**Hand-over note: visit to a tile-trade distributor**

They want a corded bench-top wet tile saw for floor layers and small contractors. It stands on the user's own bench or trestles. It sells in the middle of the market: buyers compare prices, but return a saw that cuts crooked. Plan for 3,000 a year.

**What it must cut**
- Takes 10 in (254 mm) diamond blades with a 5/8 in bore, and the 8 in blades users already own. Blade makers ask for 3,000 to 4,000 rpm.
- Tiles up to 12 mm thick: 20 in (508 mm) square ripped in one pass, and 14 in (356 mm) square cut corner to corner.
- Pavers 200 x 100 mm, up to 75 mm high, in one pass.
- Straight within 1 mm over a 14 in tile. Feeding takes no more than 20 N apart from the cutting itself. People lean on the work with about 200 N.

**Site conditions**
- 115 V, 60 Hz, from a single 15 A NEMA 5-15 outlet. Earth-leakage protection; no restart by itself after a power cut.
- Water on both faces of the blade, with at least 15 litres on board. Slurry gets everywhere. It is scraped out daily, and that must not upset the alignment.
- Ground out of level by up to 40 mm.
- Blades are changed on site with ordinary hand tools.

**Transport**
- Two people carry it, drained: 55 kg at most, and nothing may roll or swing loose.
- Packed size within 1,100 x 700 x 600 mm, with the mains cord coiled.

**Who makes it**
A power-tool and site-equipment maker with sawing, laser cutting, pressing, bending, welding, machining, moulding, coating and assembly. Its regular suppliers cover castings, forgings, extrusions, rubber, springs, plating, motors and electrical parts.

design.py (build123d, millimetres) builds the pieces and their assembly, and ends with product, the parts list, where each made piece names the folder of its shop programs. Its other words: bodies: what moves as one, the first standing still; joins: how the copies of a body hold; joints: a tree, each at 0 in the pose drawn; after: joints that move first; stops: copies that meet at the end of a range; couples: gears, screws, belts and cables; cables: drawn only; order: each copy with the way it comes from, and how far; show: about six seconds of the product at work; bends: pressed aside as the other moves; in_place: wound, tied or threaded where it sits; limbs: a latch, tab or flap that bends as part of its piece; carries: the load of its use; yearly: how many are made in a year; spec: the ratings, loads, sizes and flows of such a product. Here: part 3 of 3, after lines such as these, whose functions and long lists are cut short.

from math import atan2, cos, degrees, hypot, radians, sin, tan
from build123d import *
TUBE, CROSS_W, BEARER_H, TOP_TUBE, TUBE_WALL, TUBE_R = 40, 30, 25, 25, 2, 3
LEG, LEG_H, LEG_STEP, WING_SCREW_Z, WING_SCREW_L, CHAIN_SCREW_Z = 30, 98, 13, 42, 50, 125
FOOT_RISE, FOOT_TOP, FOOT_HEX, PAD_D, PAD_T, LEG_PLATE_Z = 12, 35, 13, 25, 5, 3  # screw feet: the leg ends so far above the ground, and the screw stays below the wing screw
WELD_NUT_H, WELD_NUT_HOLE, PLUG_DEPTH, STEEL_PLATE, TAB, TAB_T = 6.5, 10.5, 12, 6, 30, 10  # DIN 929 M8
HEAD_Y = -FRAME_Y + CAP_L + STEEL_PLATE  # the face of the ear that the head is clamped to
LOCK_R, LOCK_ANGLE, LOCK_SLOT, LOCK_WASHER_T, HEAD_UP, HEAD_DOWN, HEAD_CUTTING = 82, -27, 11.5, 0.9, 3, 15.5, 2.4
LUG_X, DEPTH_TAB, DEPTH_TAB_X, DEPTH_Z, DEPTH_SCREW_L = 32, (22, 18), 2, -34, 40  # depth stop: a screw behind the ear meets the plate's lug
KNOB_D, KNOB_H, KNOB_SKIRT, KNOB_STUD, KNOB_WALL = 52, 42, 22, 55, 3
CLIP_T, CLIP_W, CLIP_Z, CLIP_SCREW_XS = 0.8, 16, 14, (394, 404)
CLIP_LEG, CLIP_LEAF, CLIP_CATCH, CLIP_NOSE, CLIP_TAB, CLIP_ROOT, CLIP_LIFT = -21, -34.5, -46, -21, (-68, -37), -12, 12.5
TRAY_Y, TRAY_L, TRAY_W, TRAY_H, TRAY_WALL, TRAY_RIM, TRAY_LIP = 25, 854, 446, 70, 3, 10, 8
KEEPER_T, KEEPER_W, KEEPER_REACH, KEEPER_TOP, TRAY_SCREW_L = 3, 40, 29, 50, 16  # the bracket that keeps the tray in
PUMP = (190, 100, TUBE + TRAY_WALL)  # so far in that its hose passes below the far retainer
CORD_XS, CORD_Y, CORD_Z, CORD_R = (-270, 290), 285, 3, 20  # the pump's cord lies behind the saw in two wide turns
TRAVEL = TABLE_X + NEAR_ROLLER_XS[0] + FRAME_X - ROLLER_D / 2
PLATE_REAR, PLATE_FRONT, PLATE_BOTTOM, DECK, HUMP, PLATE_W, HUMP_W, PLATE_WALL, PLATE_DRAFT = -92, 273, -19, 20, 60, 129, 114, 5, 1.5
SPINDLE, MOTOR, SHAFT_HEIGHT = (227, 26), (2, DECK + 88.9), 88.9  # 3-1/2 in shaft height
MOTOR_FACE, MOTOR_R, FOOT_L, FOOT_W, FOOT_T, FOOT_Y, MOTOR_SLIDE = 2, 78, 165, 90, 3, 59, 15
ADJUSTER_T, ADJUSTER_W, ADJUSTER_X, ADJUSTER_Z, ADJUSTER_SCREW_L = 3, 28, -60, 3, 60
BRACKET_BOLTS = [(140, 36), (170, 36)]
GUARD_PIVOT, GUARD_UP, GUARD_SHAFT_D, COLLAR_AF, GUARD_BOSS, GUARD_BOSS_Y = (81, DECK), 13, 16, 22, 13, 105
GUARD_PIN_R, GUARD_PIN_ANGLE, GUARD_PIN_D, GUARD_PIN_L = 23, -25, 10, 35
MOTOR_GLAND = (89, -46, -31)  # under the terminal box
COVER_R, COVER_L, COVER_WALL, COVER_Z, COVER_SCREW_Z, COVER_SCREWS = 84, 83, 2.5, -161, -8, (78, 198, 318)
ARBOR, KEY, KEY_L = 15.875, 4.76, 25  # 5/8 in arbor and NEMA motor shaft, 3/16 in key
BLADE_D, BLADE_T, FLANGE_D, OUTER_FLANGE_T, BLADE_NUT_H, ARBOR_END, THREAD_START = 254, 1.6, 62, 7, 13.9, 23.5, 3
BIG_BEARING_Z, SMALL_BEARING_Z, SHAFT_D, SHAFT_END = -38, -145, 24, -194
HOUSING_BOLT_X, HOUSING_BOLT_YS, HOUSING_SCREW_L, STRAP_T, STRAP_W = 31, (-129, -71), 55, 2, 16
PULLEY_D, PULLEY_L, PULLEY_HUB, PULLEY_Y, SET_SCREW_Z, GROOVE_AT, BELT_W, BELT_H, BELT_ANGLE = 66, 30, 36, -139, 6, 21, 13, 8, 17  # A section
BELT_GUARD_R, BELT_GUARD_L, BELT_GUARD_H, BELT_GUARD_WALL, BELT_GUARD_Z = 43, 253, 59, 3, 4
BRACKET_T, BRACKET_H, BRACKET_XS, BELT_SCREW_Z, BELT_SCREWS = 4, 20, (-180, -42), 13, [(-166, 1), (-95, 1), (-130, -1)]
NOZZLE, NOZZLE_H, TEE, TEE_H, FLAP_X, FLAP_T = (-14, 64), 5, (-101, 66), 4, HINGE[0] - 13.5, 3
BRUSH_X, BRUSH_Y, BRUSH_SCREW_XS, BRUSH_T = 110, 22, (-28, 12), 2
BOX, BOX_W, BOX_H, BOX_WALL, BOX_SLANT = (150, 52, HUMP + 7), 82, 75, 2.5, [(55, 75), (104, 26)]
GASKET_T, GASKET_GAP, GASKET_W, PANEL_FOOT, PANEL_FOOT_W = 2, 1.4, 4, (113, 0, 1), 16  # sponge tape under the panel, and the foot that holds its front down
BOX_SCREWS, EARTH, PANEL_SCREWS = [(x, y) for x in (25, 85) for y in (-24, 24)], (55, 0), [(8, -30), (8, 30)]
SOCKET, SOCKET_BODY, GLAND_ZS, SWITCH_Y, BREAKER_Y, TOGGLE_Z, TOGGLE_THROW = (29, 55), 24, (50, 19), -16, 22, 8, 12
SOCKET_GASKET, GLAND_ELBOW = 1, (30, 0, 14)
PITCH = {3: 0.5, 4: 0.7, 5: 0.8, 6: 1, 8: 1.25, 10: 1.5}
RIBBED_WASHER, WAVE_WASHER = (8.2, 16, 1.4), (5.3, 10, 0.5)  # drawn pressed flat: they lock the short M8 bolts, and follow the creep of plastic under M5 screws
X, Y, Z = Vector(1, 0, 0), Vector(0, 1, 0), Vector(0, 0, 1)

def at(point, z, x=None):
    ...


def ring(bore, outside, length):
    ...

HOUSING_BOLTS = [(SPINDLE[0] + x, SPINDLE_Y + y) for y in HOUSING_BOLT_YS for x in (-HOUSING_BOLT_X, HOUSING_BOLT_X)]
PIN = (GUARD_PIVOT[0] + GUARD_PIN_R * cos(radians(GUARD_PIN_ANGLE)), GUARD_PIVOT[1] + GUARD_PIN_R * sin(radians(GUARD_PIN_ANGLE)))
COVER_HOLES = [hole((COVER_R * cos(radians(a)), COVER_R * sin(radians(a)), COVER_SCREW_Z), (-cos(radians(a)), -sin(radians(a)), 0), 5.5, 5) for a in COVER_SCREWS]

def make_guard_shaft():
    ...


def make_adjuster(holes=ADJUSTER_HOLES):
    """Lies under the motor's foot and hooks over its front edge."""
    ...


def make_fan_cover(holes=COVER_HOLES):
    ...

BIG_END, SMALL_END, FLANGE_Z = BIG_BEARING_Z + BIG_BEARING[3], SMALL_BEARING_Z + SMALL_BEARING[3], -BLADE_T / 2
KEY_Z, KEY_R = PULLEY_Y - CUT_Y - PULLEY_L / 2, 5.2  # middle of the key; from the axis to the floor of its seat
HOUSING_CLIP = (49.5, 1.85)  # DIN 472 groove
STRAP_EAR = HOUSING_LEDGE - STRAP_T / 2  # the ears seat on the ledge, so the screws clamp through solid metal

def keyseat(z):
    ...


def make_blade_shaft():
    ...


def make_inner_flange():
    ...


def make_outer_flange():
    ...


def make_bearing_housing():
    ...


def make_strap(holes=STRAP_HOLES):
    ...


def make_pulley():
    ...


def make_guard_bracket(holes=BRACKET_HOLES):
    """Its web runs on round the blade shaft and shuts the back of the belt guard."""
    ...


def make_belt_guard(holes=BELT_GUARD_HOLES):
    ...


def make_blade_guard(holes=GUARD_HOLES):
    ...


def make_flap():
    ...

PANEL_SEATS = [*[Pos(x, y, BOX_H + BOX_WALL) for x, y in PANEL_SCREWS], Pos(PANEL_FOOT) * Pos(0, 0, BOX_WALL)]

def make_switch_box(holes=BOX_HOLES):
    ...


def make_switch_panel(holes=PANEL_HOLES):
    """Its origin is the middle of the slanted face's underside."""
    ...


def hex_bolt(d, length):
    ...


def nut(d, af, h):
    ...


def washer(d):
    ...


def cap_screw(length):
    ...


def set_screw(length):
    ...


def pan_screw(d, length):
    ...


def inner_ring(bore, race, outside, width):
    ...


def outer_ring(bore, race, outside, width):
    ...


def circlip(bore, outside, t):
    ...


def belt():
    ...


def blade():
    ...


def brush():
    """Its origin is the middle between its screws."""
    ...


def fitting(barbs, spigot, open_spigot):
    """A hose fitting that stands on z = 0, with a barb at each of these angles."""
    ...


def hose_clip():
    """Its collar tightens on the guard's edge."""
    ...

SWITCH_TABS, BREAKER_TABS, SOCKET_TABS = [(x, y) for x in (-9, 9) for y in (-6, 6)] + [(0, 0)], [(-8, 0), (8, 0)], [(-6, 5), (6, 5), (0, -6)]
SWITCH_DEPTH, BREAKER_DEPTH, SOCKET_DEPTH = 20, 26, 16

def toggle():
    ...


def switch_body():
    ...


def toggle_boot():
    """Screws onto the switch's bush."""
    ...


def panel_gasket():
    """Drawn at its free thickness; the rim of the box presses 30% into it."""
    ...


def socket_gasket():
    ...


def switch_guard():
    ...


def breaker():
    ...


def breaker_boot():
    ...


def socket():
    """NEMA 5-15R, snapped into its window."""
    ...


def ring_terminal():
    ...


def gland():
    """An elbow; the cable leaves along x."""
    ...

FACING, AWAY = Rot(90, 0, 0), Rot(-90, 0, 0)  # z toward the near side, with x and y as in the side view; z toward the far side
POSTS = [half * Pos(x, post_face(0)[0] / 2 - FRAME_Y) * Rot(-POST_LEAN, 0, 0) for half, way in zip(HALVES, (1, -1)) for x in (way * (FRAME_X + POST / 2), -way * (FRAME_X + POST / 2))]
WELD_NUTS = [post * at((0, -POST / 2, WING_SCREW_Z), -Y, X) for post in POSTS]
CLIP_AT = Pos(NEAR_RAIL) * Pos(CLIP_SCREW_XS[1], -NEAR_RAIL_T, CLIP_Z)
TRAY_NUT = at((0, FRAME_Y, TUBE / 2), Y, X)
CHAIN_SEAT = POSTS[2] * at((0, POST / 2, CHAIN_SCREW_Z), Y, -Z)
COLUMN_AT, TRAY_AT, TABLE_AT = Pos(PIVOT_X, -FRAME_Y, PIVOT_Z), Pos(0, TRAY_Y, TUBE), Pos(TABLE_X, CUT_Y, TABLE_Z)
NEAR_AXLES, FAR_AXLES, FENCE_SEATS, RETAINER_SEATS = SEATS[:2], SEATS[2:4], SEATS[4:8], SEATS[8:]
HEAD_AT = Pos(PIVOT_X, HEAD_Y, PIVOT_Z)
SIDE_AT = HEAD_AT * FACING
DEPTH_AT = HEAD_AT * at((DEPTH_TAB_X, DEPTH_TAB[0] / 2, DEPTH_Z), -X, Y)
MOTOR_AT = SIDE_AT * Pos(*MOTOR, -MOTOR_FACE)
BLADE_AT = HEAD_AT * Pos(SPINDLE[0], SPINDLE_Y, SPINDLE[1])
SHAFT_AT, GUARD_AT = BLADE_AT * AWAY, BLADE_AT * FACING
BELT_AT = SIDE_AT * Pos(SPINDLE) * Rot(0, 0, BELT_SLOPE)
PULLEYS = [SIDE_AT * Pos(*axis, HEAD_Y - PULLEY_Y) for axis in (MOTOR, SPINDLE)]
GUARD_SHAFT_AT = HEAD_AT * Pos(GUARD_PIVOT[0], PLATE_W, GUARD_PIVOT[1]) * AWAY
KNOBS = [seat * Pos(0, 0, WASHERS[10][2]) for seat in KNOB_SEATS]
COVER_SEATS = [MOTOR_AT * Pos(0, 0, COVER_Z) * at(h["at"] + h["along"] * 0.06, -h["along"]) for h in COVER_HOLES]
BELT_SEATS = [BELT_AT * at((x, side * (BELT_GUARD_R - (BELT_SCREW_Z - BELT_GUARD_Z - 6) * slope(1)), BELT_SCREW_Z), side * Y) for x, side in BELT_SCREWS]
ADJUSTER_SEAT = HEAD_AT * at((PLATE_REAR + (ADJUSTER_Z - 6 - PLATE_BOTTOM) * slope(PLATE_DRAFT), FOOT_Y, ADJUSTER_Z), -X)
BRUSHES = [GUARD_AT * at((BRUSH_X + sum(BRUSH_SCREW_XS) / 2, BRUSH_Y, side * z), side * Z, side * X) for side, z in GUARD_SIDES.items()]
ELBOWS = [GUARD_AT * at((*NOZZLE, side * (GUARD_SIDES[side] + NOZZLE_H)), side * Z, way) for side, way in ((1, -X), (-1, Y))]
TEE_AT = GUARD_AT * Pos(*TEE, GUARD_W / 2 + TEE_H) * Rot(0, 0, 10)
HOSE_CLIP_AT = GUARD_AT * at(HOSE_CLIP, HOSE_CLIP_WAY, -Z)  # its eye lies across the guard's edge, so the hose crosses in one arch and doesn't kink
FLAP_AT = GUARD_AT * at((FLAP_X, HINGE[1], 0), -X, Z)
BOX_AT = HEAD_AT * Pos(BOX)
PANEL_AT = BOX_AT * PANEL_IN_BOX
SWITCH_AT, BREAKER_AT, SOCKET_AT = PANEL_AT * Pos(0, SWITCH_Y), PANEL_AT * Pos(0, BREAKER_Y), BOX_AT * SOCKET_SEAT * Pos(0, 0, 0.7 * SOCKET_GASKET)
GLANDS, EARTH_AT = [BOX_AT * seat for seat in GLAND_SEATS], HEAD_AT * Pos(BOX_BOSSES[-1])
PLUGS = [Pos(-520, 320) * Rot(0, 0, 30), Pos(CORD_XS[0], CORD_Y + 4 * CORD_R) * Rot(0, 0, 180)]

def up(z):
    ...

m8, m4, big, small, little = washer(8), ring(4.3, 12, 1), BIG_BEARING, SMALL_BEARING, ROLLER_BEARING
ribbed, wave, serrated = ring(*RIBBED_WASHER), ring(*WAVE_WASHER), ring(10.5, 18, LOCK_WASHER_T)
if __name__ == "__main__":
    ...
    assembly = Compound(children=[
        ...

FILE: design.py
        HEAD_AT * Pos(0, FOOT_Y, DECK) * make_adjuster(),  # Adjuster-1
        HEAD_AT * at((ADJUSTER_X + ADJUSTER_T, FOOT_Y, ADJUSTER_Z), X, Y) * nut(6, 11, 5),  # Adjuster nut-1
        ADJUSTER_SEAT * washer(6),  # Adjuster washer-1

        ADJUSTER_SEAT * up(1.6) * hex_bolt(6, ADJUSTER_SCREW_L),  # Adjuster screw-1
        MOTOR_AT * up(COVER_Z) * make_fan_cover(),  # Fan cover-1
        *[seat * wave for seat in COVER_SEATS],  # Cover spring washer
        *[seat * up(WAVE_WASHER[2]) * pan_screw(5, 10) for seat in COVER_SEATS],  # Cover screw
        BLADE_AT * make_bearing_housing(),  # Bearing housing-1
        *[BLADE_AT * Pos(0, y) * make_strap() for y in HOUSING_BOLT_YS],  # Strap

        *[HEAD_AT * at((x, y, SPINDLE[1] + STRAP_EAR - STRAP_T / 2), -Z, Y) * cap_screw(HOUSING_SCREW_L) for x, y in HOUSING_BOLTS],  # Housing screw
        SHAFT_AT * make_blade_shaft(),  # Blade shaft-1
        SHAFT_AT * up(BIG_BEARING_Z) * inner_ring(*big),  # Blade inner ring-1
        SHAFT_AT * up(BIG_BEARING_Z) * outer_ring(*big),  # Blade outer ring-1
        SHAFT_AT * up(SMALL_BEARING_Z) * inner_ring(*small),  # Pulley inner ring-1
        SHAFT_AT * up(SMALL_BEARING_Z) * outer_ring(*small),  # Pulley outer ring-1

        SHAFT_AT * up(BIG_END + 0.05) * circlip(42, HOUSING_CLIP[0], 1.75),  # Housing circlip-1
        SHAFT_AT * make_inner_flange(),  # Inner flange-1
        SHAFT_AT * blade(),  # Blade-1
        SHAFT_AT * up(BLADE_T / 2) * make_outer_flange(),  # Outer flange-1
        SHAFT_AT * up(BLADE_T / 2 + OUTER_FLANGE_T) * nut(ARBOR, 23.8, BLADE_NUT_H),  # Blade nut-1
        *[place * make_pulley() for place in PULLEYS],  # Pulley
        *[place * keyseat(PULLEY_L / 2) for place in PULLEYS],  # Key
        *[place * at((KEY_R + KEY + 8, 0, SET_SCREW_Z), X) * set_screw(8) for place in PULLEYS],  # Set screw
        BELT_AT * up(HEAD_Y - PULLEY_Y + GROOVE_AT) * belt(),  # Belt-1
        BELT_AT * make_guard_bracket(),  # Guard bracket-1
        *[SIDE_AT * Pos(*p, BRACKET_T) * ribbed for p in BRACKET_BOLTS],  # Bracket washer
        *[SIDE_AT * Pos(*p, BRACKET_T + RIBBED_WASHER[2]) * hex_bolt(8, 16) for p in BRACKET_BOLTS],  # Bracket bolt
        BELT_AT * up(BELT_GUARD_Z) * make_belt_guard(),  # Belt guard-1
        *[seat * m4 for seat in BELT_SEATS],  # Belt guard washer
        *[seat * up(1) * pan_screw(4, 10) for seat in BELT_SEATS],  # Belt guard screw
        GUARD_SHAFT_AT * make_guard_shaft(),  # Guard shaft-1
        HEAD_AT * Pos(PIN[0], PLATE_W - 15, PIN[1]) * AWAY * ring(6, GUARD_PIN_D, GUARD_PIN_L),  # Stop pin-1
        GUARD_AT * make_blade_guard(),  # Blade guard-1
        *[place * brush() for place in BRUSHES],  # Brush
        *[place * Pos(x - sum(BRUSH_SCREW_XS) / 2, 0, BRUSH_T) * pan_screw(3, 6) for place in BRUSHES for x in BRUSH_SCREW_XS],  # Brush screw
        *[place * fitting([0], 8, True) for place in ELBOWS],  # Elbow
        TEE_AT * fitting([-10, 80, 260], 6, False),  # Tee-1
        HOSE_CLIP_AT * hose_clip(),  # Hose clip-1
        FLAP_AT * make_flap(),  # Flap-1
        FLAP_AT * up(FLAP_T) * m4,  # Flap washer-1
        FLAP_AT * up(FLAP_T + 1) * pan_screw(4, 8),  # Flap screw-1
        BOX_AT * make_switch_box(),  # Switch box-1
        *[BOX_AT * Pos(*p, BOX_WALL) * wave for p in BOX_SCREWS],  # Box spring washer
        *[BOX_AT * Pos(*p, BOX_WALL + WAVE_WASHER[2]) * pan_screw(5, 12) for p in BOX_SCREWS],  # Box screw
        EARTH_AT * ring(5.3, 10, 0.6),  # Earth lock washer-1
        EARTH_AT * up(0.6) * ring_terminal(),  # Earth lug-1
        EARTH_AT * up(1.4) * pan_screw(5, 10),  # Earth screw-1
        *[place * gland() for place in GLANDS],  # Gland
        *[place * up(-BOX_WALL - 5) * nut(16, 22, 5) for place in GLANDS],  # Gland nut
        SOCKET_AT * socket(),  # Socket-1
        SOCKET_AT * socket_gasket(),  # Socket gasket-1
        PANEL_AT * make_switch_panel(),  # Switch panel-1
        BOX_AT * panel_gasket(),  # Panel gasket-1
        *[BOX_AT * seat * pan_screw(3.5, 13) for seat in PANEL_SEATS[:2]],  # Panel screw
        BOX_AT * PANEL_SEATS[2] * pan_screw(4, 10),  # Foot screw-1
        SWITCH_AT * switch_body(),  # Switch-1
        SWITCH_AT * up(TOGGLE_Z) * Rot(0, TOGGLE_THROW, 0) * toggle(),  # Toggle-1
        SWITCH_AT * up(BOX_WALL) * switch_guard(),  # Switch guard-1
        SWITCH_AT * up(BOX_WALL + 1) * nut(12, 16, 3),  # Switch nut-1
        SWITCH_AT * up(BOX_WALL + 4) * toggle_boot(),  # Toggle boot-1
        BREAKER_AT * breaker(),  # Breaker-1
        BREAKER_AT * up(BOX_WALL) * breaker_boot(),  # Breaker boot-1
    ])


def copies(count, *names):
    return [f"{name}-{k + 1}" for name in names for k in range(count)]


def hinge(name, on, place, axis, **more):
    return {"name": name, "type": "hinge", "on": on, "moves": name, "at": place.position, "axis": axis, **more}


def put(names, way, travel, **more):
    return {"put": names if isinstance(names, list) else [names], "from": way, "travel": travel, **more}


def put_each(name, places, travel, way=Z):
    """One step for each copy, along the axis of its place."""
    return [put(f"{name}-{k}", heading(place, way), travel) for k, place in enumerate(places, 1)]


def heading(place, way=Z):
    return (place * Pos(way)).position - place.position


def end(body, place, point, way):
    return [body, (place * Pos(point)).position, heading(place, Vector(way))]


def barb(place, angle, way):
    return end("guard", place * Rot(0, 0, angle), (19, 0, 7), X * way)


def cord_turn(x, y, way):
    """Half a circle on the floor, entered along way."""
    start = Vector(x, y, CORD_Z)
    return [["frame", start, way], ["frame", start + (way + Y) * CORD_R, Y], ["frame", start + Y * 2 * CORD_R, -way]]


def wire(finish, *through, d=2.6):
    return {"d": d, "finish": finish, "through": through}


def made(material, finish, *names, **more):
    return {name: {"folder": name.lower().replace(" ", "_"), "material": material, "finish": finish, **more} for name in names}


def bought(what, *names, **more):
    return {name: {"bought": what, **more} for name in names}


def thread(male, d, pitch, z0, z1):
    return [{"male": male, "d": d, "pitch": pitch, "from": (0, 0, z0), "to": (0, 0, z1)}]


PAINT, ZINC, BLACK, STEEL = "#3c4f66 paint", "zinc steel", "black plastic", "stainless steel"
A2 = {"material": "stainless steel 304", "finish": STEEL}
MOTOR_NAME = "induction motor 115 V 60 Hz 1100 W 3450 rpm, fan cooled, two capacitors, saw duty, shaft 5/8 x 1-7/8 in, slotted foot 120 x 64 set at the drive end to order"
SWITCH_NAME = "toggle switch, two poles, 125 V 20 A 1.5 hp, with earth tab"
UNC = 2.309  # pitch of 5/8-11 UNC
TAB_END = {"switch": [end("head", SWITCH_AT, (*p, -SWITCH_DEPTH - 7), Z) for p in SWITCH_TABS],
           "breaker": [end("head", BREAKER_AT, (*p, -BREAKER_DEPTH - 7), Z) for p in BREAKER_TABS],
           "socket": [end("head", SOCKET_AT, (*p, -SOCKET_DEPTH - 7), Z) for p in SOCKET_TABS],
           "gland": [end("head", place, (0, 0, -8), Z) for place in GLANDS], "earth": [end("head", EARTH_AT, (0, 15, 3.7), -Y)]}


def lead(finish, a, i, b, j):
    body, point, way = TAB_END[a][i]
    return wire(finish, [body, point, -way], TAB_END[b][j])


product = {
    "name": "Wet tile saw", "yearly": 3000,
    "pieces": {
        **made("mild steel S235", PAINT, "Side tube", "Cross tube", "Bearer", "Runner", "Top tube", "Near post", "Far post", "Leg", "Leg plate", "Near stop", "Far stop",
               "Wing", "Rail tab", "Carry handle", "Column cap", "Cheek", "Ear", "Depth tab"),
        **made("cast steel", PAINT, "Column"),
        **made("mild steel S235", ZINC, "Retainer", "Far retainer", "Pivot washer", "Adjuster", "Strap", "Guard bracket", "Tray bracket"),
        **made("stainless steel 304", STEEL, "Near rail", "Far rail"),
        **made("stainless steel 303", STEEL, "Groove roller", "Spacer", "Sleeve", "Pivot shaft"),
        **made("stainless steel 303", STEEL, "Guard shaft", threads=thread(True, 10, 1.5, -3, -15)),
        **made("stainless spring steel 301", STEEL, "Spring clip", flexible=True),
        **made("steel C45", ZINC, "Blade shaft", threads=thread(True, ARBOR, UNC, THREAD_START, ARBOR_END)),
        **made("aluminium A380", "aluminium", "Table"),
        **made("aluminium A380", "light grey paint", "Blade guard"),
        **made("aluminium A356", "light grey paint", "Mounting plate"),
        **made("aluminium A356", "aluminium", "Bearing housing"),
        **made("aluminium 6061-T6", "aluminium", "Inner flange", "Outer flange", "Pulley"),
        **made("aluminium 5052-H32", "aluminium", "Fence"),
        **made("PP", "#c9ccd0 plastic", "Tray"),
        **made("PTFE", "white plastic", "Flat roller"),
        **made("ABS", "#c9ccd0 plastic", "Belt guard", "Fan cover"),
        **made("ABS V0", "#8d9299 plastic", "Switch box", "Switch panel"),
        **made("PA6-GF30", BLACK, "Knob"),
        **made("rubber EPDM", "black rubber", "Near mat", "Far mat", "Flap"),
        **bought("ISO4017 M8x16 A2", "Rail bolt", "Fence bolt", "Retainer bolt", "Bracket bolt"),
        **bought("ISO4017 M8x20", "Motor bolt"), **bought("ISO4017 M8x35 A2", "Near axle"), **bought("ISO4017 M8x50 A2", "Far axle"),
        **bought("ISO4017 M10x25", "Pivot bolt"), **bought(f"ISO4017 M10x{KNOB_STUD}", "Knob stud"), **bought(f"ISO4017 M6x{ADJUSTER_SCREW_L}", "Adjuster screw"),
        **bought(f"ISO4762 M6x{HOUSING_SCREW_L} A2", "Housing screw"), **bought("ISO4026 M6x8", "Set screw"),
        **bought(f"ISO4017 M8x{DEPTH_SCREW_L} A2", "Depth screw"), **bought("ISO4032 M8", "Depth nut", **A2), **bought("ISO7045 M4x12 A2", "Clip screw"),
        **bought("ISO7045 M4x10 A2", "Foot screw", "Belt guard screw"), **bought("ISO7045 M3x6 A2", "Brush screw"), **bought("ISO7045 M5x12", "Box screw"),
        **bought("ISO7045 M5x10", "Cover screw", "Earth screw"), **bought("ISO7045 M4x8 A2", "Flap screw"),
        **bought("TAPPING 4.2x9.5", "Chain screw"), **bought("TAPPING 3.5x13", "Panel screw"),
        **bought("ISO7040 M8", "Motor nut"), **bought("ISO10511 M4", "Clip nut", **A2),
        **bought("ISO7089 M8", "Axle washer", "Motor washer", **A2), **bought("DIN137 M5", "Cover spring washer", "Box spring washer"),
        **bought("ribbed conical lock washer NF E 25-511 Z M8", "Rail washer", "Fence washer", "Retainer washer", "Bracket washer", **A2),
        **bought("wide washer ISO 7093 M4", "Belt guard washer", "Flap washer", **A2), **bought("ISO7089 M6", "Adjuster washer"), **bought("ISO7089 M10", "Knob washer"),
        **bought("serrated lock washer DIN 6798 A M10", "Knob lock washer", "Pivot lock washer", material="spring steel", finish=ZINC),
        **bought(f"spring pin ISO 8752 10x{GUARD_PIN_L}", "Stop pin", material="stainless spring steel 301", finish=STEEL),
        **bought("weld nut DIN 929 M6", "Adjuster nut", material="mild steel S235", finish=ZINC, threads=thread(False, 6, 1, 0, 5)),
        **bought("BEARING 608 2RS", "Roller inner ring", "Roller outer ring", material="stainless steel 420", finish=STEEL),
        **bought("BEARING 6204 2RS", "Blade inner ring", "Blade outer ring", material="bearing steel 100Cr6", finish="steel"),
        **bought("BEARING 6203 2RS", "Pulley inner ring", "Pulley outer ring", material="bearing steel 100Cr6", finish="steel"),
        **bought("elbow cable gland M16x1.5, IP68, for 5 to 10 mm cable", "Gland", material="PA6", finish=BLACK, threads=thread(True, 16, 1.5, 0, -8)),
        **bought("serrated lock washer DIN 6798 A M5", "Earth lock washer", material="spring steel", finish=ZINC),
        **bought("ring terminal M5, crimped", "Earth lug", material="copper", finish="tin"),
        **bought("weld nut DIN 929 M8", "Weld nut", material="mild steel S235", finish=PAINT, threads=thread(False, 8, 1.25, 0, WELD_NUT_H)),
        **bought(f"wing screw DIN 316 M8x{WING_SCREW_L}", "Wing screw", material="steel", finish=ZINC, threads=thread(True, 8, 1.25, 0, -WING_SCREW_L)),
        **bought(f"wing screw DIN 316 M8x{TRAY_SCREW_L}", "Tray screw", material="steel", finish=ZINC, threads=thread(True, 8, 1.25, 0, -TRAY_SCREW_L)),
        **bought(f"levelling foot M10, swivel pad {PAD_D} mm, nylon patch on the thread", "Screw foot", material="steel", finish=ZINC,
                 threads=thread(True, 10, 1.5, FOOT_RISE - 1, FOOT_TOP)),
        **bought("hexagon nut 5/8-11 UNC", "Blade nut", material="steel", finish=ZINC, threads=thread(False, ARBOR, UNC, 0, BLADE_NUT_H)),
        **bought("gland lock nut M16x1.5", "Gland nut", material="PA6", finish=BLACK, threads=thread(False, 16, 1.5, 0, 5)),
        **bought("panel nut M12x1", "Switch nut", material="brass", finish="chrome", threads=thread(False, 12, 1, 0, 3)),
        **bought("circlip DIN 471 25x1.2", "Pivot circlip", material="stainless spring steel 301", finish=STEEL, flexible=True),
        **bought("circlip DIN 472 47x1.75", "Housing circlip", material="stainless spring steel 301", finish=STEEL, flexible=True),
        **bought("parallel key 3/16 in x 25", "Key", material="steel C45", finish="steel"),
        **bought("tube plug 35x35", "Post plug", material="LDPE", finish=BLACK), **bought("tube plug 30x40", "Tube plug", material="LDPE", finish=BLACK),
        **bought("chain end tab", "Chain tab", material="stainless steel 304", finish=STEEL),
        **bought("drain plug 25 mm", "Drain plug", material="rubber EPDM", finish="black rubber"),
        **bought("submersible pump 115 V 20 W 800 l/h, with filter", "Pump", material="ABS", finish=BLACK, grams=450),
        **bought("GFCI plug NEMA 5-15P 125 V 15 A, trips at 5 mA, manual reset with no-volt release", "Mains plug", material="PC V0", finish=BLACK),
        **bought("moulded plug NEMA 5-15P, sold on the pump's cord", "Pump plug", material="PVC", finish=BLACK),
        **bought(MOTOR_NAME, "Motor", material="steel", finish="#8d9299 paint", grams=13200,
                 threads=[{"male": False, "d": 5, "pitch": 0.8, "from": h["at"] + Z * COVER_Z + h["along"] * 3, "to": h["at"] + Z * COVER_Z + h["along"] * 12} for h in COVER_HOLES]),
        **bought(MOTOR_NAME, "Rotor", material="steel", finish="steel", grams=800),
        **bought("cogged V-belt AX25", "Belt", material="rubber CR", finish="black rubber"),
        **bought("diamond blade 254 mm, continuous rim, bore 5/8 in", "Blade", material="steel", finish="steel"),
        **bought("strip brush 80 mm", "Brush", material="PA6", finish=BLACK),
        **bought("hose elbow 6 mm, thread M8", "Elbow", material="PA6", finish="white plastic", threads=thread(True, 8, 1.25, 0, -8)),
        **bought("hose tee 6 mm, foot M6", "Tee", material="PA6", finish="white plastic", threads=thread(True, 6, 1, 0, -8)),
        **bought("hose clip 9 mm, stud M4 with collar", "Hose clip", material="PA6", finish=BLACK, threads=thread(True, 4, 0.7, 0, -4)),
        **bought("panel socket NEMA 5-15R 125 V 15 A", "Socket", material="PA6 V0", finish="white plastic"),
        **bought(SWITCH_NAME, "Switch", material="bakelite", finish=BLACK, threads=thread(True, 12, 1, 0, 11)), **bought(SWITCH_NAME, "Toggle", material="brass", finish="chrome"),
        **bought("toggle switch guard", "Switch guard", material="stainless steel 304", finish=STEEL),
        **bought("thermal circuit breaker 125 V 15 A, push to reset", "Breaker", material="bakelite", finish=BLACK, threads=thread(True, 12, 1, 0, 10)),
        **bought("sealing boot with nut M12x1", "Breaker boot", material="PVC", finish=BLACK, threads=thread(False, 12, 1, 0, 6)),
        **bought("toggle boot with nut M12x1", "Toggle boot", material="silicone", finish="clear", threads=thread(False, 12, 1, 0, 4.5)),
        # Panel gasket and socket gasket are closed-cell EPDM sponge, ASTM D1056 2A1, which takes up no water
        **bought(f"EPDM sponge tape {GASKET_W} x {GASKET_T}, self-adhesive", "Panel gasket", material="foam", finish="black rubber"),
        **bought("EPDM sponge gasket, sold with the socket", "Socket gasket", material="foam", finish="black rubber"),
    },
    "bodies": {
        "frame": [],
        "table": ["Table-1", "Near mat-1", "Far mat-1", "Fence-1", "Retainer-1", "Far retainer-1", *copies(4, "Fence washer", "Fence bolt", "Retainer washer", "Retainer bolt"),
                  *copies(2, "Spacer", "Roller inner ring", "Near axle", "Sleeve", "Axle washer", "Far axle")],
        **{f"near roller {k}": [f"Groove roller-{k}", f"Roller outer ring-{k}"] for k in (1, 2)},
        **{f"far roller {k}": [f"Flat roller-{k}"] for k in (1, 2)},
        "head": [*copies(1, "Mounting plate", "Knob lock washer", "Motor", "Adjuster", "Adjuster nut", "Adjuster washer", "Adjuster screw", "Fan cover", "Bearing housing", "Blade outer ring",
                         "Pulley outer ring", "Housing circlip", "Belt", "Guard bracket", "Belt guard", "Guard shaft", "Stop pin", "Switch box", "Earth lock washer", "Earth lug",
                         "Earth screw", "Socket", "Switch panel", "Switch", "Switch guard", "Switch nut", "Breaker", "Breaker boot", "Toggle boot", "Panel gasket", "Socket gasket", "Foot screw"),
                 *copies(2, "Knob washer", "Strap", "Bracket washer", "Bracket bolt", "Gland", "Gland nut", "Panel screw"),
                 *copies(3, "Cover spring washer", "Cover screw", "Belt guard washer", "Belt guard screw"),
                 *copies(4, "Motor bolt", "Motor washer", "Motor nut", "Housing screw", "Box spring washer", "Box screw")],
        "head knob": ["Knob-1", "Knob stud-1"], "guard knob": ["Knob-2", "Knob stud-2"], "toggle": ["Toggle-1"], "depth screw": ["Depth screw-1"], "depth nut": ["Depth nut-1"],
        "guard": [*copies(1, "Blade guard", "Tee", "Hose clip", "Flap", "Flap washer", "Flap screw"), *copies(2, "Brush", "Elbow"), *copies(4, "Brush screw")],
        "rotor": copies(1, "Rotor", "Pulley", "Key", "Set screw"),
        "spindle": ["Pulley-2", "Key-2", "Set screw-2", *copies(1, "Blade shaft", "Blade inner ring", "Pulley inner ring", "Inner flange", "Blade", "Outer flange", "Blade nut")],
    },

    "joins": [
        # MIG welds; the nuts are projection welded
        *[[name, f"Cross tube-{k}", "weld"] for k in (1, 2) for name in (*copies(2, "Side tube"), f"Near post-{k}", f"Far post-{k}", f"Near stop-{k}", f"Far stop-{k}", f"Carry handle-{k}")],
        *[[f"{a}-{k + shift}", f"{b}-{k}", "weld"] for k in (1, 2) for a, shift, b in (
            ("Weld nut", 0, "Near post"), ("Weld nut", 2, "Far post"), ("Near stop", 0, "Near post"), ("Far stop", 0, "Far post"), ("Wing", 0, "Far post"),
            ("Rail tab", 0, "Near stop"), ("Rail tab", 2, "Far post"))],
        *[["Bearer-1", name, "weld"] for name in copies(2, "Side tube", "Runner")], *[["Cross tube-1", name, "weld"] for name in copies(2, "Runner")],
        *[["Column-1", name, "weld"] for name in copies(1, "Side tube", "Top tube", "Column cap", "Cheek")], ["Top tube-1", "Near post-1", "weld"],
        ["Cheek-1", "Column cap-1", "weld"], ["Ear-1", "Column cap-1", "weld"], ["Ear-1", "Cheek-1", "weld"], ["Depth tab-1", "Ear-1", "weld"], ["Weld nut-5", "Side tube-2", "weld"],
        *[[f"Leg plate-{k}", f"Leg-{k}", "weld"] for k in (1, 2, 3, 4)],
        # The tube plugs grip by ribs and the spring pin by its slit, which are not drawn
        *[[f"Post plug-{k}", post, "press"] for k, post in enumerate(copies(2, "Near post", "Far post"), 1)],
        *[[f"Tube plug-{k}", f"Cross tube-{(k + 1) // 2}", "press"] for k in (1, 2, 3, 4)],
        *[["Tray-1", name, "rests"] for name in ("Bearer-1", *copies(2, "Runner"))], ["Drain plug-1", "Tray-1", "press"], ["Pump-1", "Tray-1", "rests"],
        # Contact adhesive under the mats; retaining compound round the rollers' bearings
        ["Near mat-1", "Table-1", "glue"], ["Far mat-1", "Table-1", "glue"],
        *[[f"Roller outer ring-{k}", f"Groove roller-{k}", "glue"] for k in (1, 2)], *[[f"Knob-{k}", f"Knob stud-{k}", "overmould"] for k in (1, 2)],
        ["Blade inner ring-1", "Blade shaft-1", "press"], ["Pulley inner ring-1", "Blade shaft-1", "press"],
        ["Blade outer ring-1", "Bearing housing-1", "press"], ["Pulley outer ring-1", "Bearing housing-1", "press"],
        ["Adjuster nut-1", "Adjuster-1", "weld"], ["Stop pin-1", "Mounting plate-1", "press"], ["Socket-1", "Switch box-1", "snap"], ["Panel gasket-1", "Switch panel-1", "glue"],
        # Axles, set screws, guard shaft and the guard's small screws take threadlocker, which is not listed as a join
    ],

    "joints": [
        # The legs (52 mm, in steps), their screw feet (13 mm) and the motor (15 mm each way, for the belt) are moved with their screws slack, and stand here as fixed
        {"name": "table", "type": "slide", "on": "frame", "moves": "table", "at": TABLE_AT.position, "axis": -X, "range": [0, TRAVEL], "after": {"catch": CLIP_LIFT}},
        *[hinge(f"{side} roller {k}", "table", axle, Y) for side, axles in (("near", NEAR_AXLES), ("far", FAR_AXLES)) for k, axle in enumerate(axles, 1)],
        # The depth screw stops the head at HEAD_CUTTING; backed off, it lets the head down for smaller blades, to 152 mm
        hinge("depth screw", "frame", DEPTH_AT, -X, type="screw", pitch=PITCH[8], range=[0, 29 * 360], comes_out=True, after={"depth nut": 120}, holds_by=["Depth nut-1", "Depth tab-1"]),
        hinge("depth nut", "depth screw", DEPTH_AT, -X, type="screw", pitch=PITCH[8], range=[0, 3.1 * 360]),
        hinge("head", "frame", HEAD_AT, Y, range=[-HEAD_UP, HEAD_DOWN], after={"head knob": 120, "depth nut": 120, "depth screw": 7 * 360}, holds_by=["Knob lock washer-1", "Ear-1"]),
        # With the guard clamped up, nut and flange come off under its outer wall; the blade slides off the arbor inside it and drops out
        hinge("guard", "head", GUARD_SHAFT_AT, -Y, range=[0, GUARD_UP], after={"guard knob": 120}, holds_by=["Knob washer-2", "Blade guard-1"]),
        *[hinge(name, "head", knob, heading(knob), type="screw", pitch=PITCH[10], range=[0, turns * 360], comes_out=True)
          for name, knob, turns in zip(("head knob", "guard knob"), KNOBS, (9.5, 13.5))],
        hinge("rotor", "head", MOTOR_AT, Y), hinge("spindle", "head", BLADE_AT, Y),
        hinge("toggle", "head", SWITCH_AT * up(TOGGLE_Z), -Y, range=[0, 2 * TOGGLE_THROW], holds_by=["Toggle-1", "Switch-1"]),
    ],
    "stops": [
        {"joint": "table", "at": 0, "between": ["Groove roller-2", "Near stop-1"]}, {"joint": "table", "at": TRAVEL, "between": ["Groove roller-1", "Near stop-2"]},
        *[{"joint": "head", "at": a, "between": ["Knob stud-1", "Ear-1"]} for a in (-HEAD_UP, HEAD_DOWN)],
        *[{"joint": "guard", "at": a, "between": ["Blade guard-1", "Stop pin-1"]} for a in (0, GUARD_UP)],
    ],
    "couples": [
        {"follows": "spindle", "drive": "rotor", "between": ["Pulley-2", "Pulley-1"], "belt": "Belt-1"},
        # The rollers are idlers, pressed onto the rails by the table's weight
        *[{"follows": f"{side} roller {k}", "drive": "table", "friction": True, "between": [f"{roller}-{k}", rail]}
          for side, roller, rail in (("near", "Groove roller", "Near rail-1"), ("far", "Flat roller", "Far rail-1")) for k in (1, 2)],
    ],
    "limbs": [{"name": "catch", "of": "Spring clip-1", "box": [(CLIP_TAB[0] - 2, CLIP_TAB[1] - 2, -CLIP_W), (CLIP_LEG + 2, CLIP_ROOT, CLIP_W)],
               "at": (CLIP_AT * Pos(CLIP_LEG, CLIP_ROOT)).position, "axis": Z, "range": [0, CLIP_LIFT]}],
    "bends": [["Spring clip-1", "Retainer-1"]],
    "cables": [
        # Mains cord, motor lead, and the pump's cord, which is long enough to go round the rear into the socket for work
        wire("black rubber", end("head", GLANDS[0], GLAND_ELBOW, X), end("head", HEAD_AT, (118, 111, 94), (-0.8, 0, -1)), end("head", HEAD_AT, (74, 111, 44), (-1, 0, -0.8)),
             end("head", HEAD_AT, (20, 111, DECK + 5), -X), end("head", HEAD_AT, (PLATE_REAR, 111, DECK + 5), -X), ["frame", (-540, 60, 300), Y], ["frame", (-580, 230, 120), -Z],
             end("frame", PLUGS[0], (0, 0, 12), X), d=9),
        # The motor lead hangs in a wide loop under the terminal box, which gives as the motor slides
        wire("black rubber", end("head", GLANDS[1], GLAND_ELBOW, X), end("head", HEAD_AT, (122, 114, 56), (-0.6, 0, -1)), end("head", HEAD_AT, (99, 75, DECK + 5), (-0.3, -1, 0)),
             end("head", MOTOR_AT, MOTOR_GLAND, Y), d=9),
        wire("black rubber", end("frame", Pos(PUMP), (0, 26, 40), Y), ["frame", (PUMP[0], 245, 118), Y], ["frame", (PUMP[0] - 60, CORD_Y, CORD_Z), -X],
             *cord_turn(CORD_XS[0], CORD_Y, -X), *cord_turn(CORD_XS[1], CORD_Y + 2 * CORD_R, X), end("frame", PLUGS[1], (0, 0, 12), X), d=6),
        # In the switch box both poles are switched, and the breaker lies in the motor's live lead
        # Each earth wire has a ring terminal of its own on the earth screw; one is drawn
        lead("black plastic", "gland", 0, "switch", 2), lead("white plastic", "gland", 0, "switch", 3), lead("green plastic", "gland", 0, "earth", 0),
        lead("black plastic", "switch", 0, "breaker", 1), lead("black plastic", "breaker", 0, "gland", 1), lead("white plastic", "switch", 1, "gland", 1),
        lead("green plastic", "earth", 0, "gland", 1), lead("black plastic", "switch", 0, "socket", 1), lead("white plastic", "switch", 1, "socket", 0),
        lead("green plastic", "earth", 0, "socket", 2), lead("green plastic", "earth", 0, "switch", 4),
        # Hoses, 6 mm bore, from the tee to both faces of the blade; the first feeds the tee from the pump
        wire("clear", end("frame", Pos(PUMP), (22, 0, 72), Z), ["frame", (PUMP[0] + 22, PUMP[1] + 28, 143), Y], ["frame", (PUMP[0] + 22, 242, 122), (0, 1, -0.37)], ["frame", (PUMP[0] + 10, 276, 60), (-0.4, 0, -1)],
             ["frame", (PUMP[0] - 90, 276, 5), -X], ["frame", (-260, 276, 5), -X], ["frame", (-330, 276, 120), Z], ["frame", (-420, 200, 285), (-1, -1, 0.3)],
             ["frame", (-500, 50, 320), -Y], end("head", HEAD_AT, (PLATE_REAR, 123, DECK + 5), X),
             end("head", HEAD_AT, (35, 123, DECK + 5), X), end("head", HEAD_AT, (81, 124, DECK + GUARD_BOSS + 7), X), barb(TEE_AT, 260, -1), d=9),
        wire("clear", barb(TEE_AT, -10, 1), barb(ELBOWS[0], 0, -1), d=9),
        wire("clear", barb(TEE_AT, 80, 1), end("guard", HOSE_CLIP_AT, (0, 0, 7), X), end("guard", GUARD_AT, (-97, 115, -18), (0.1, 0.2, -1)),
             end("guard", GUARD_AT, (-65, 120, -46), X), barb(ELBOWS[1], 0, -1), d=9),
    ],
    "order": [
        # Frame weldment
        put("Bearer-1", Z, 50), put("Side tube-1", -Y, 50), put("Side tube-2", Y, 50), put(copies(2, "Runner"), Z, 50), put("Cross tube-1", X, 50), put("Cross tube-2", -X, 50),
        *[put([f"{name}-{k}" for name in names], way, 80) for k, way in ((1, X), (2, -X)) for names in (("Near post", "Far post"), ("Near stop", "Far stop", "Wing"), ("Carry handle",))],
        *put_each("Weld nut", (*WELD_NUTS, TRAY_NUT), 20), put(copies(4, "Rail tab"), Z, 80),
        put("Column-1", Z, 50), put("Top tube-1", Z, 250), put("Column cap-1", Z, 120), put("Cheek-1", -X, 20), put("Ear-1", Y, 30), put("Depth tab-1", Y, 30),
        # Legs, rails and tray
        *[step for k, post in enumerate(POSTS, 1) for step in (
            {"group": f"leg {k}", "steps": [put(f"Leg-{k}", heading(post), 50), put(f"Leg plate-{k}", -heading(post), 30)]}, put(f"@leg {k}", heading(post), 180))],
        *put_each("Screw foot", POSTS, 60, -Z), *put_each("Wing screw", WELD_NUTS, 45), *put_each("Post plug", POSTS, 20),
        put(["Tube plug-1", "Tube plug-4"], Y, 20), put(["Tube plug-2", "Tube plug-3"], -Y, 20), *put_each("Chain tab", [CHAIN_SEAT], 10), *put_each("Chain screw", [CHAIN_SEAT], 15),
        put(["Near rail-1", "Far rail-1"], Z, 60), put(copies(4, "Rail washer"), Z, 40), put(copies(4, "Rail bolt"), Z, 40),
        put("Spring clip-1", Z, 50), put(copies(2, "Clip screw"), -Y, 15), put(copies(2, "Clip nut"), Y, 15),
        put("Tray-1", Y, 500, turn={"at": (0, TRAY_Y - TRAY_W / 2, TUBE), "axis": X, "angle": 2.5}), put("Tray bracket-1", Y, 50), put("Tray screw-1", Y, 30),
        put(["Drain plug-1", "Pump-1"], Z, 150), put(["Mains plug-1", "Pump plug-1"], Z, 40),
        # Table
        {"group": "table", "steps": [
            put("Table-1", Z, 50), put(["Near mat-1", "Far mat-1"], Z, 10), put("Fence-1", X, 20), put(copies(4, "Fence washer"), X, 20), put(copies(4, "Fence bolt"), X, 30),
            put(copies(2, "Spacer"), -Y, 80),
            *[step for k in (1, 2) for step in (
                {"group": f"roller {k}", "steps": [put(f"Groove roller-{k}", Y, 20), put([f"Roller inner ring-{k}", f"Roller outer ring-{k}"], -Y, 20)]}, put(f"@roller {k}", -Y, 70))],
            put(copies(2, "Near axle"), -Y, 80), *[put(copies(2, name), Y, 60) for name in ("Sleeve", "Flat roller", "Axle washer", "Far axle")]]},
        put("@table", Z, 80), put("Retainer-1", -Y, 40), put(copies(2, "Retainer washer"), -Y, 20), put(copies(2, "Retainer bolt"), -Y, 30),
        # The far retainer comes in under the rail from behind the table, its screws from above, between table and rail
        {"put": ["Far retainer-1"], "path": [-Z * 35, -X * 200, -Y * 20, Z * 120]},
        {"put": ["Retainer washer-3", "Retainer washer-4"], "path": [Y * 10, Z * 60]}, {"put": ["Retainer bolt-3", "Retainer bolt-4"], "path": [Y * 24, Z * 60]},
        # Head
        {"group": "head", "steps": [
            put("Mounting plate-1", Z, 50), put("Stop pin-1", Y, 20), put("Guard shaft-1", Y, 20),
            {"group": "adjuster", "steps": [put("Adjuster-1", Z, 40), put("Adjuster nut-1", X, 10)]}, put("@adjuster", Z, 40),
            put("Adjuster washer-1", -X, 10), put("Adjuster screw-1", -X, 55),
            put(["Motor-1", "Rotor-1"], Z, 120), put(copies(4, "Motor bolt"), -Z, 80),
            *[{"put": [f"{name}-{k}"], "path": [Z * 14, Y * way * 70]} for name in ("Motor washer", "Motor nut") for k, way in enumerate((-1, 1, -1, 1), 1)],
            put("Fan cover-1", Y, 90), *put_each("Cover spring washer", COVER_SEATS, 10), *put_each("Cover screw", COVER_SEATS, 14),
            {"group": "guard", "steps": [
                put("Blade guard-1", Z, 50), put(["Brush-1", "Elbow-1", "Tee-1"], -Y, 30), put(["Brush-2", "Elbow-2"], Y, 30), put(copies(2, "Brush screw"), -Y, 15),
                put(["Brush screw-3", "Brush screw-4"], Y, 15), *put_each("Hose clip", [HOSE_CLIP_AT], 10), *[put(name, -X, 20) for name in copies(1, "Flap", "Flap washer", "Flap screw")]]},
            put("@guard", Y, 150), put("Knob washer-2", Y, 50),
            {"group": "guard knob", "steps": [put("Knob stud-2", Y, 50), put("Knob-2", Y, 50)]}, put("@guard knob", Y, 30),
            {"group": "spindle", "steps": [
                put("Bearing housing-1", Z, 50),
                {"group": "shaft", "steps": [put("Blade shaft-1", Z, 50), put(["Blade inner ring-1", "Blade outer ring-1"], Y, 70), put(["Pulley inner ring-1", "Pulley outer ring-1"], -Y, 70)]},
                put("@shaft", Y, 180), *[put(name, Y, 55) for name in copies(1, "Housing circlip", "Inner flange", "Blade", "Outer flange", "Blade nut")]]},
            put("@spindle", -Z, 270), put(copies(2, "Strap"), -Z, 50), put(copies(4, "Housing screw"), -Z, 70),
            *[put(names, -Y, 70) for names in ("Guard bracket-1", copies(2, "Bracket washer"), copies(2, "Bracket bolt"))],
            put(copies(2, "Key"), X, 8), put(copies(2, "Pulley"), -Y, 50), put(copies(2, "Set screw"), X, 14),
            {"put": ["Belt-1"], "in_place": "wound"},  # laid over the pulleys with the motor slid forward
            put("Belt guard-1", -Y, 70), *put_each("Belt guard washer", BELT_SEATS, 10), *put_each("Belt guard screw", BELT_SEATS, 15),
            {"group": "box", "steps": [put("Switch box-1", Z, 50), *put_each("Gland", GLANDS, 15), *put_each("Gland nut", GLANDS, 15, -Z)]},
            put("@box", Z, 120), *[put(copies(4, name), Z, 90) for name in ("Box spring washer", "Box screw")],
            *[put(name, Z, 80) for name in copies(1, "Earth lock washer", "Earth lug", "Earth screw")],
            *put_each("Socket gasket", [SOCKET_AT], 30), *put_each("Socket", [SOCKET_AT], 30),
            {"group": "panel", "steps": [put("Switch panel-1", Z, 50), put("Panel gasket-1", -heading(PANEL_AT), 60), put(["Switch-1", "Toggle-1", "Breaker-1"], -heading(PANEL_AT), 40),
                                         put(["Switch guard-1", "Breaker boot-1"], heading(PANEL_AT), 40), *[put(name, heading(PANEL_AT), 40) for name in ("Switch nut-1", "Toggle boot-1")]]},
            put("@panel", Z, 90), put([*copies(2, "Panel screw"), "Foot screw-1"], Z, 20)]},
        put("Pivot shaft-1", Y, 140), put("Pivot washer-1", -Y, 20), put("Pivot lock washer-1", -Y, 20), put("Pivot bolt-1", -Y, 30),
        put("@head", Y, 220), put("Pivot circlip-1", Y, 20), put("Knob lock washer-1", -Y, 20), put("Knob washer-1", -Y, 20),
        {"group": "head knob", "steps": [put("Knob stud-1", -Y, 50), put("Knob-1", -Y, 50)]}, put("@head knob", -Y, 30),  # moulded over its stud
        {"group": "depth screw", "steps": [put("Depth screw-1", -X, 50), put("Depth nut-1", X, 40)]}, put("@depth screw", -X, 35),
    ],
    "show": [
        {"move": {"head knob": 120}, "seconds": 0.4}, {"move": {"head": HEAD_CUTTING}, "seconds": 0.5}, {"move": {"head knob": 0}, "seconds": 0.4},
        {"move": {"catch": CLIP_LIFT}, "seconds": 0.2}, {"move": {"table": 30}, "seconds": 0.3}, {"move": {"catch": 0}, "seconds": 0.2},
        {"move": {"toggle": 2 * TOGGLE_THROW}, "seconds": 0.3}, {"move": {"rotor": 2880, "table": 600}, "seconds": 2.5, "steady": True},
        {"move": {"rotor": 4320, "table": 30}, "seconds": 1.3, "steady": True}, {"move": {"toggle": 0}, "seconds": 0.3},
    ],
    "carries": [{"on": ["Table-1"], "newtons": 200}],
    "spec": {"volts": 115, "watts": 1100, "size": [None, None, 535], "loads": [{"joint": "spindle", "newton_metres": 3.1}],
             "flows": [{"of": "water", "bar": 0.2, "bore": 3.5, "in": (ELBOWS[0] * Pos(10, 0, 7)).position, "out": (ELBOWS[0] * up(-2)).position}]},
}
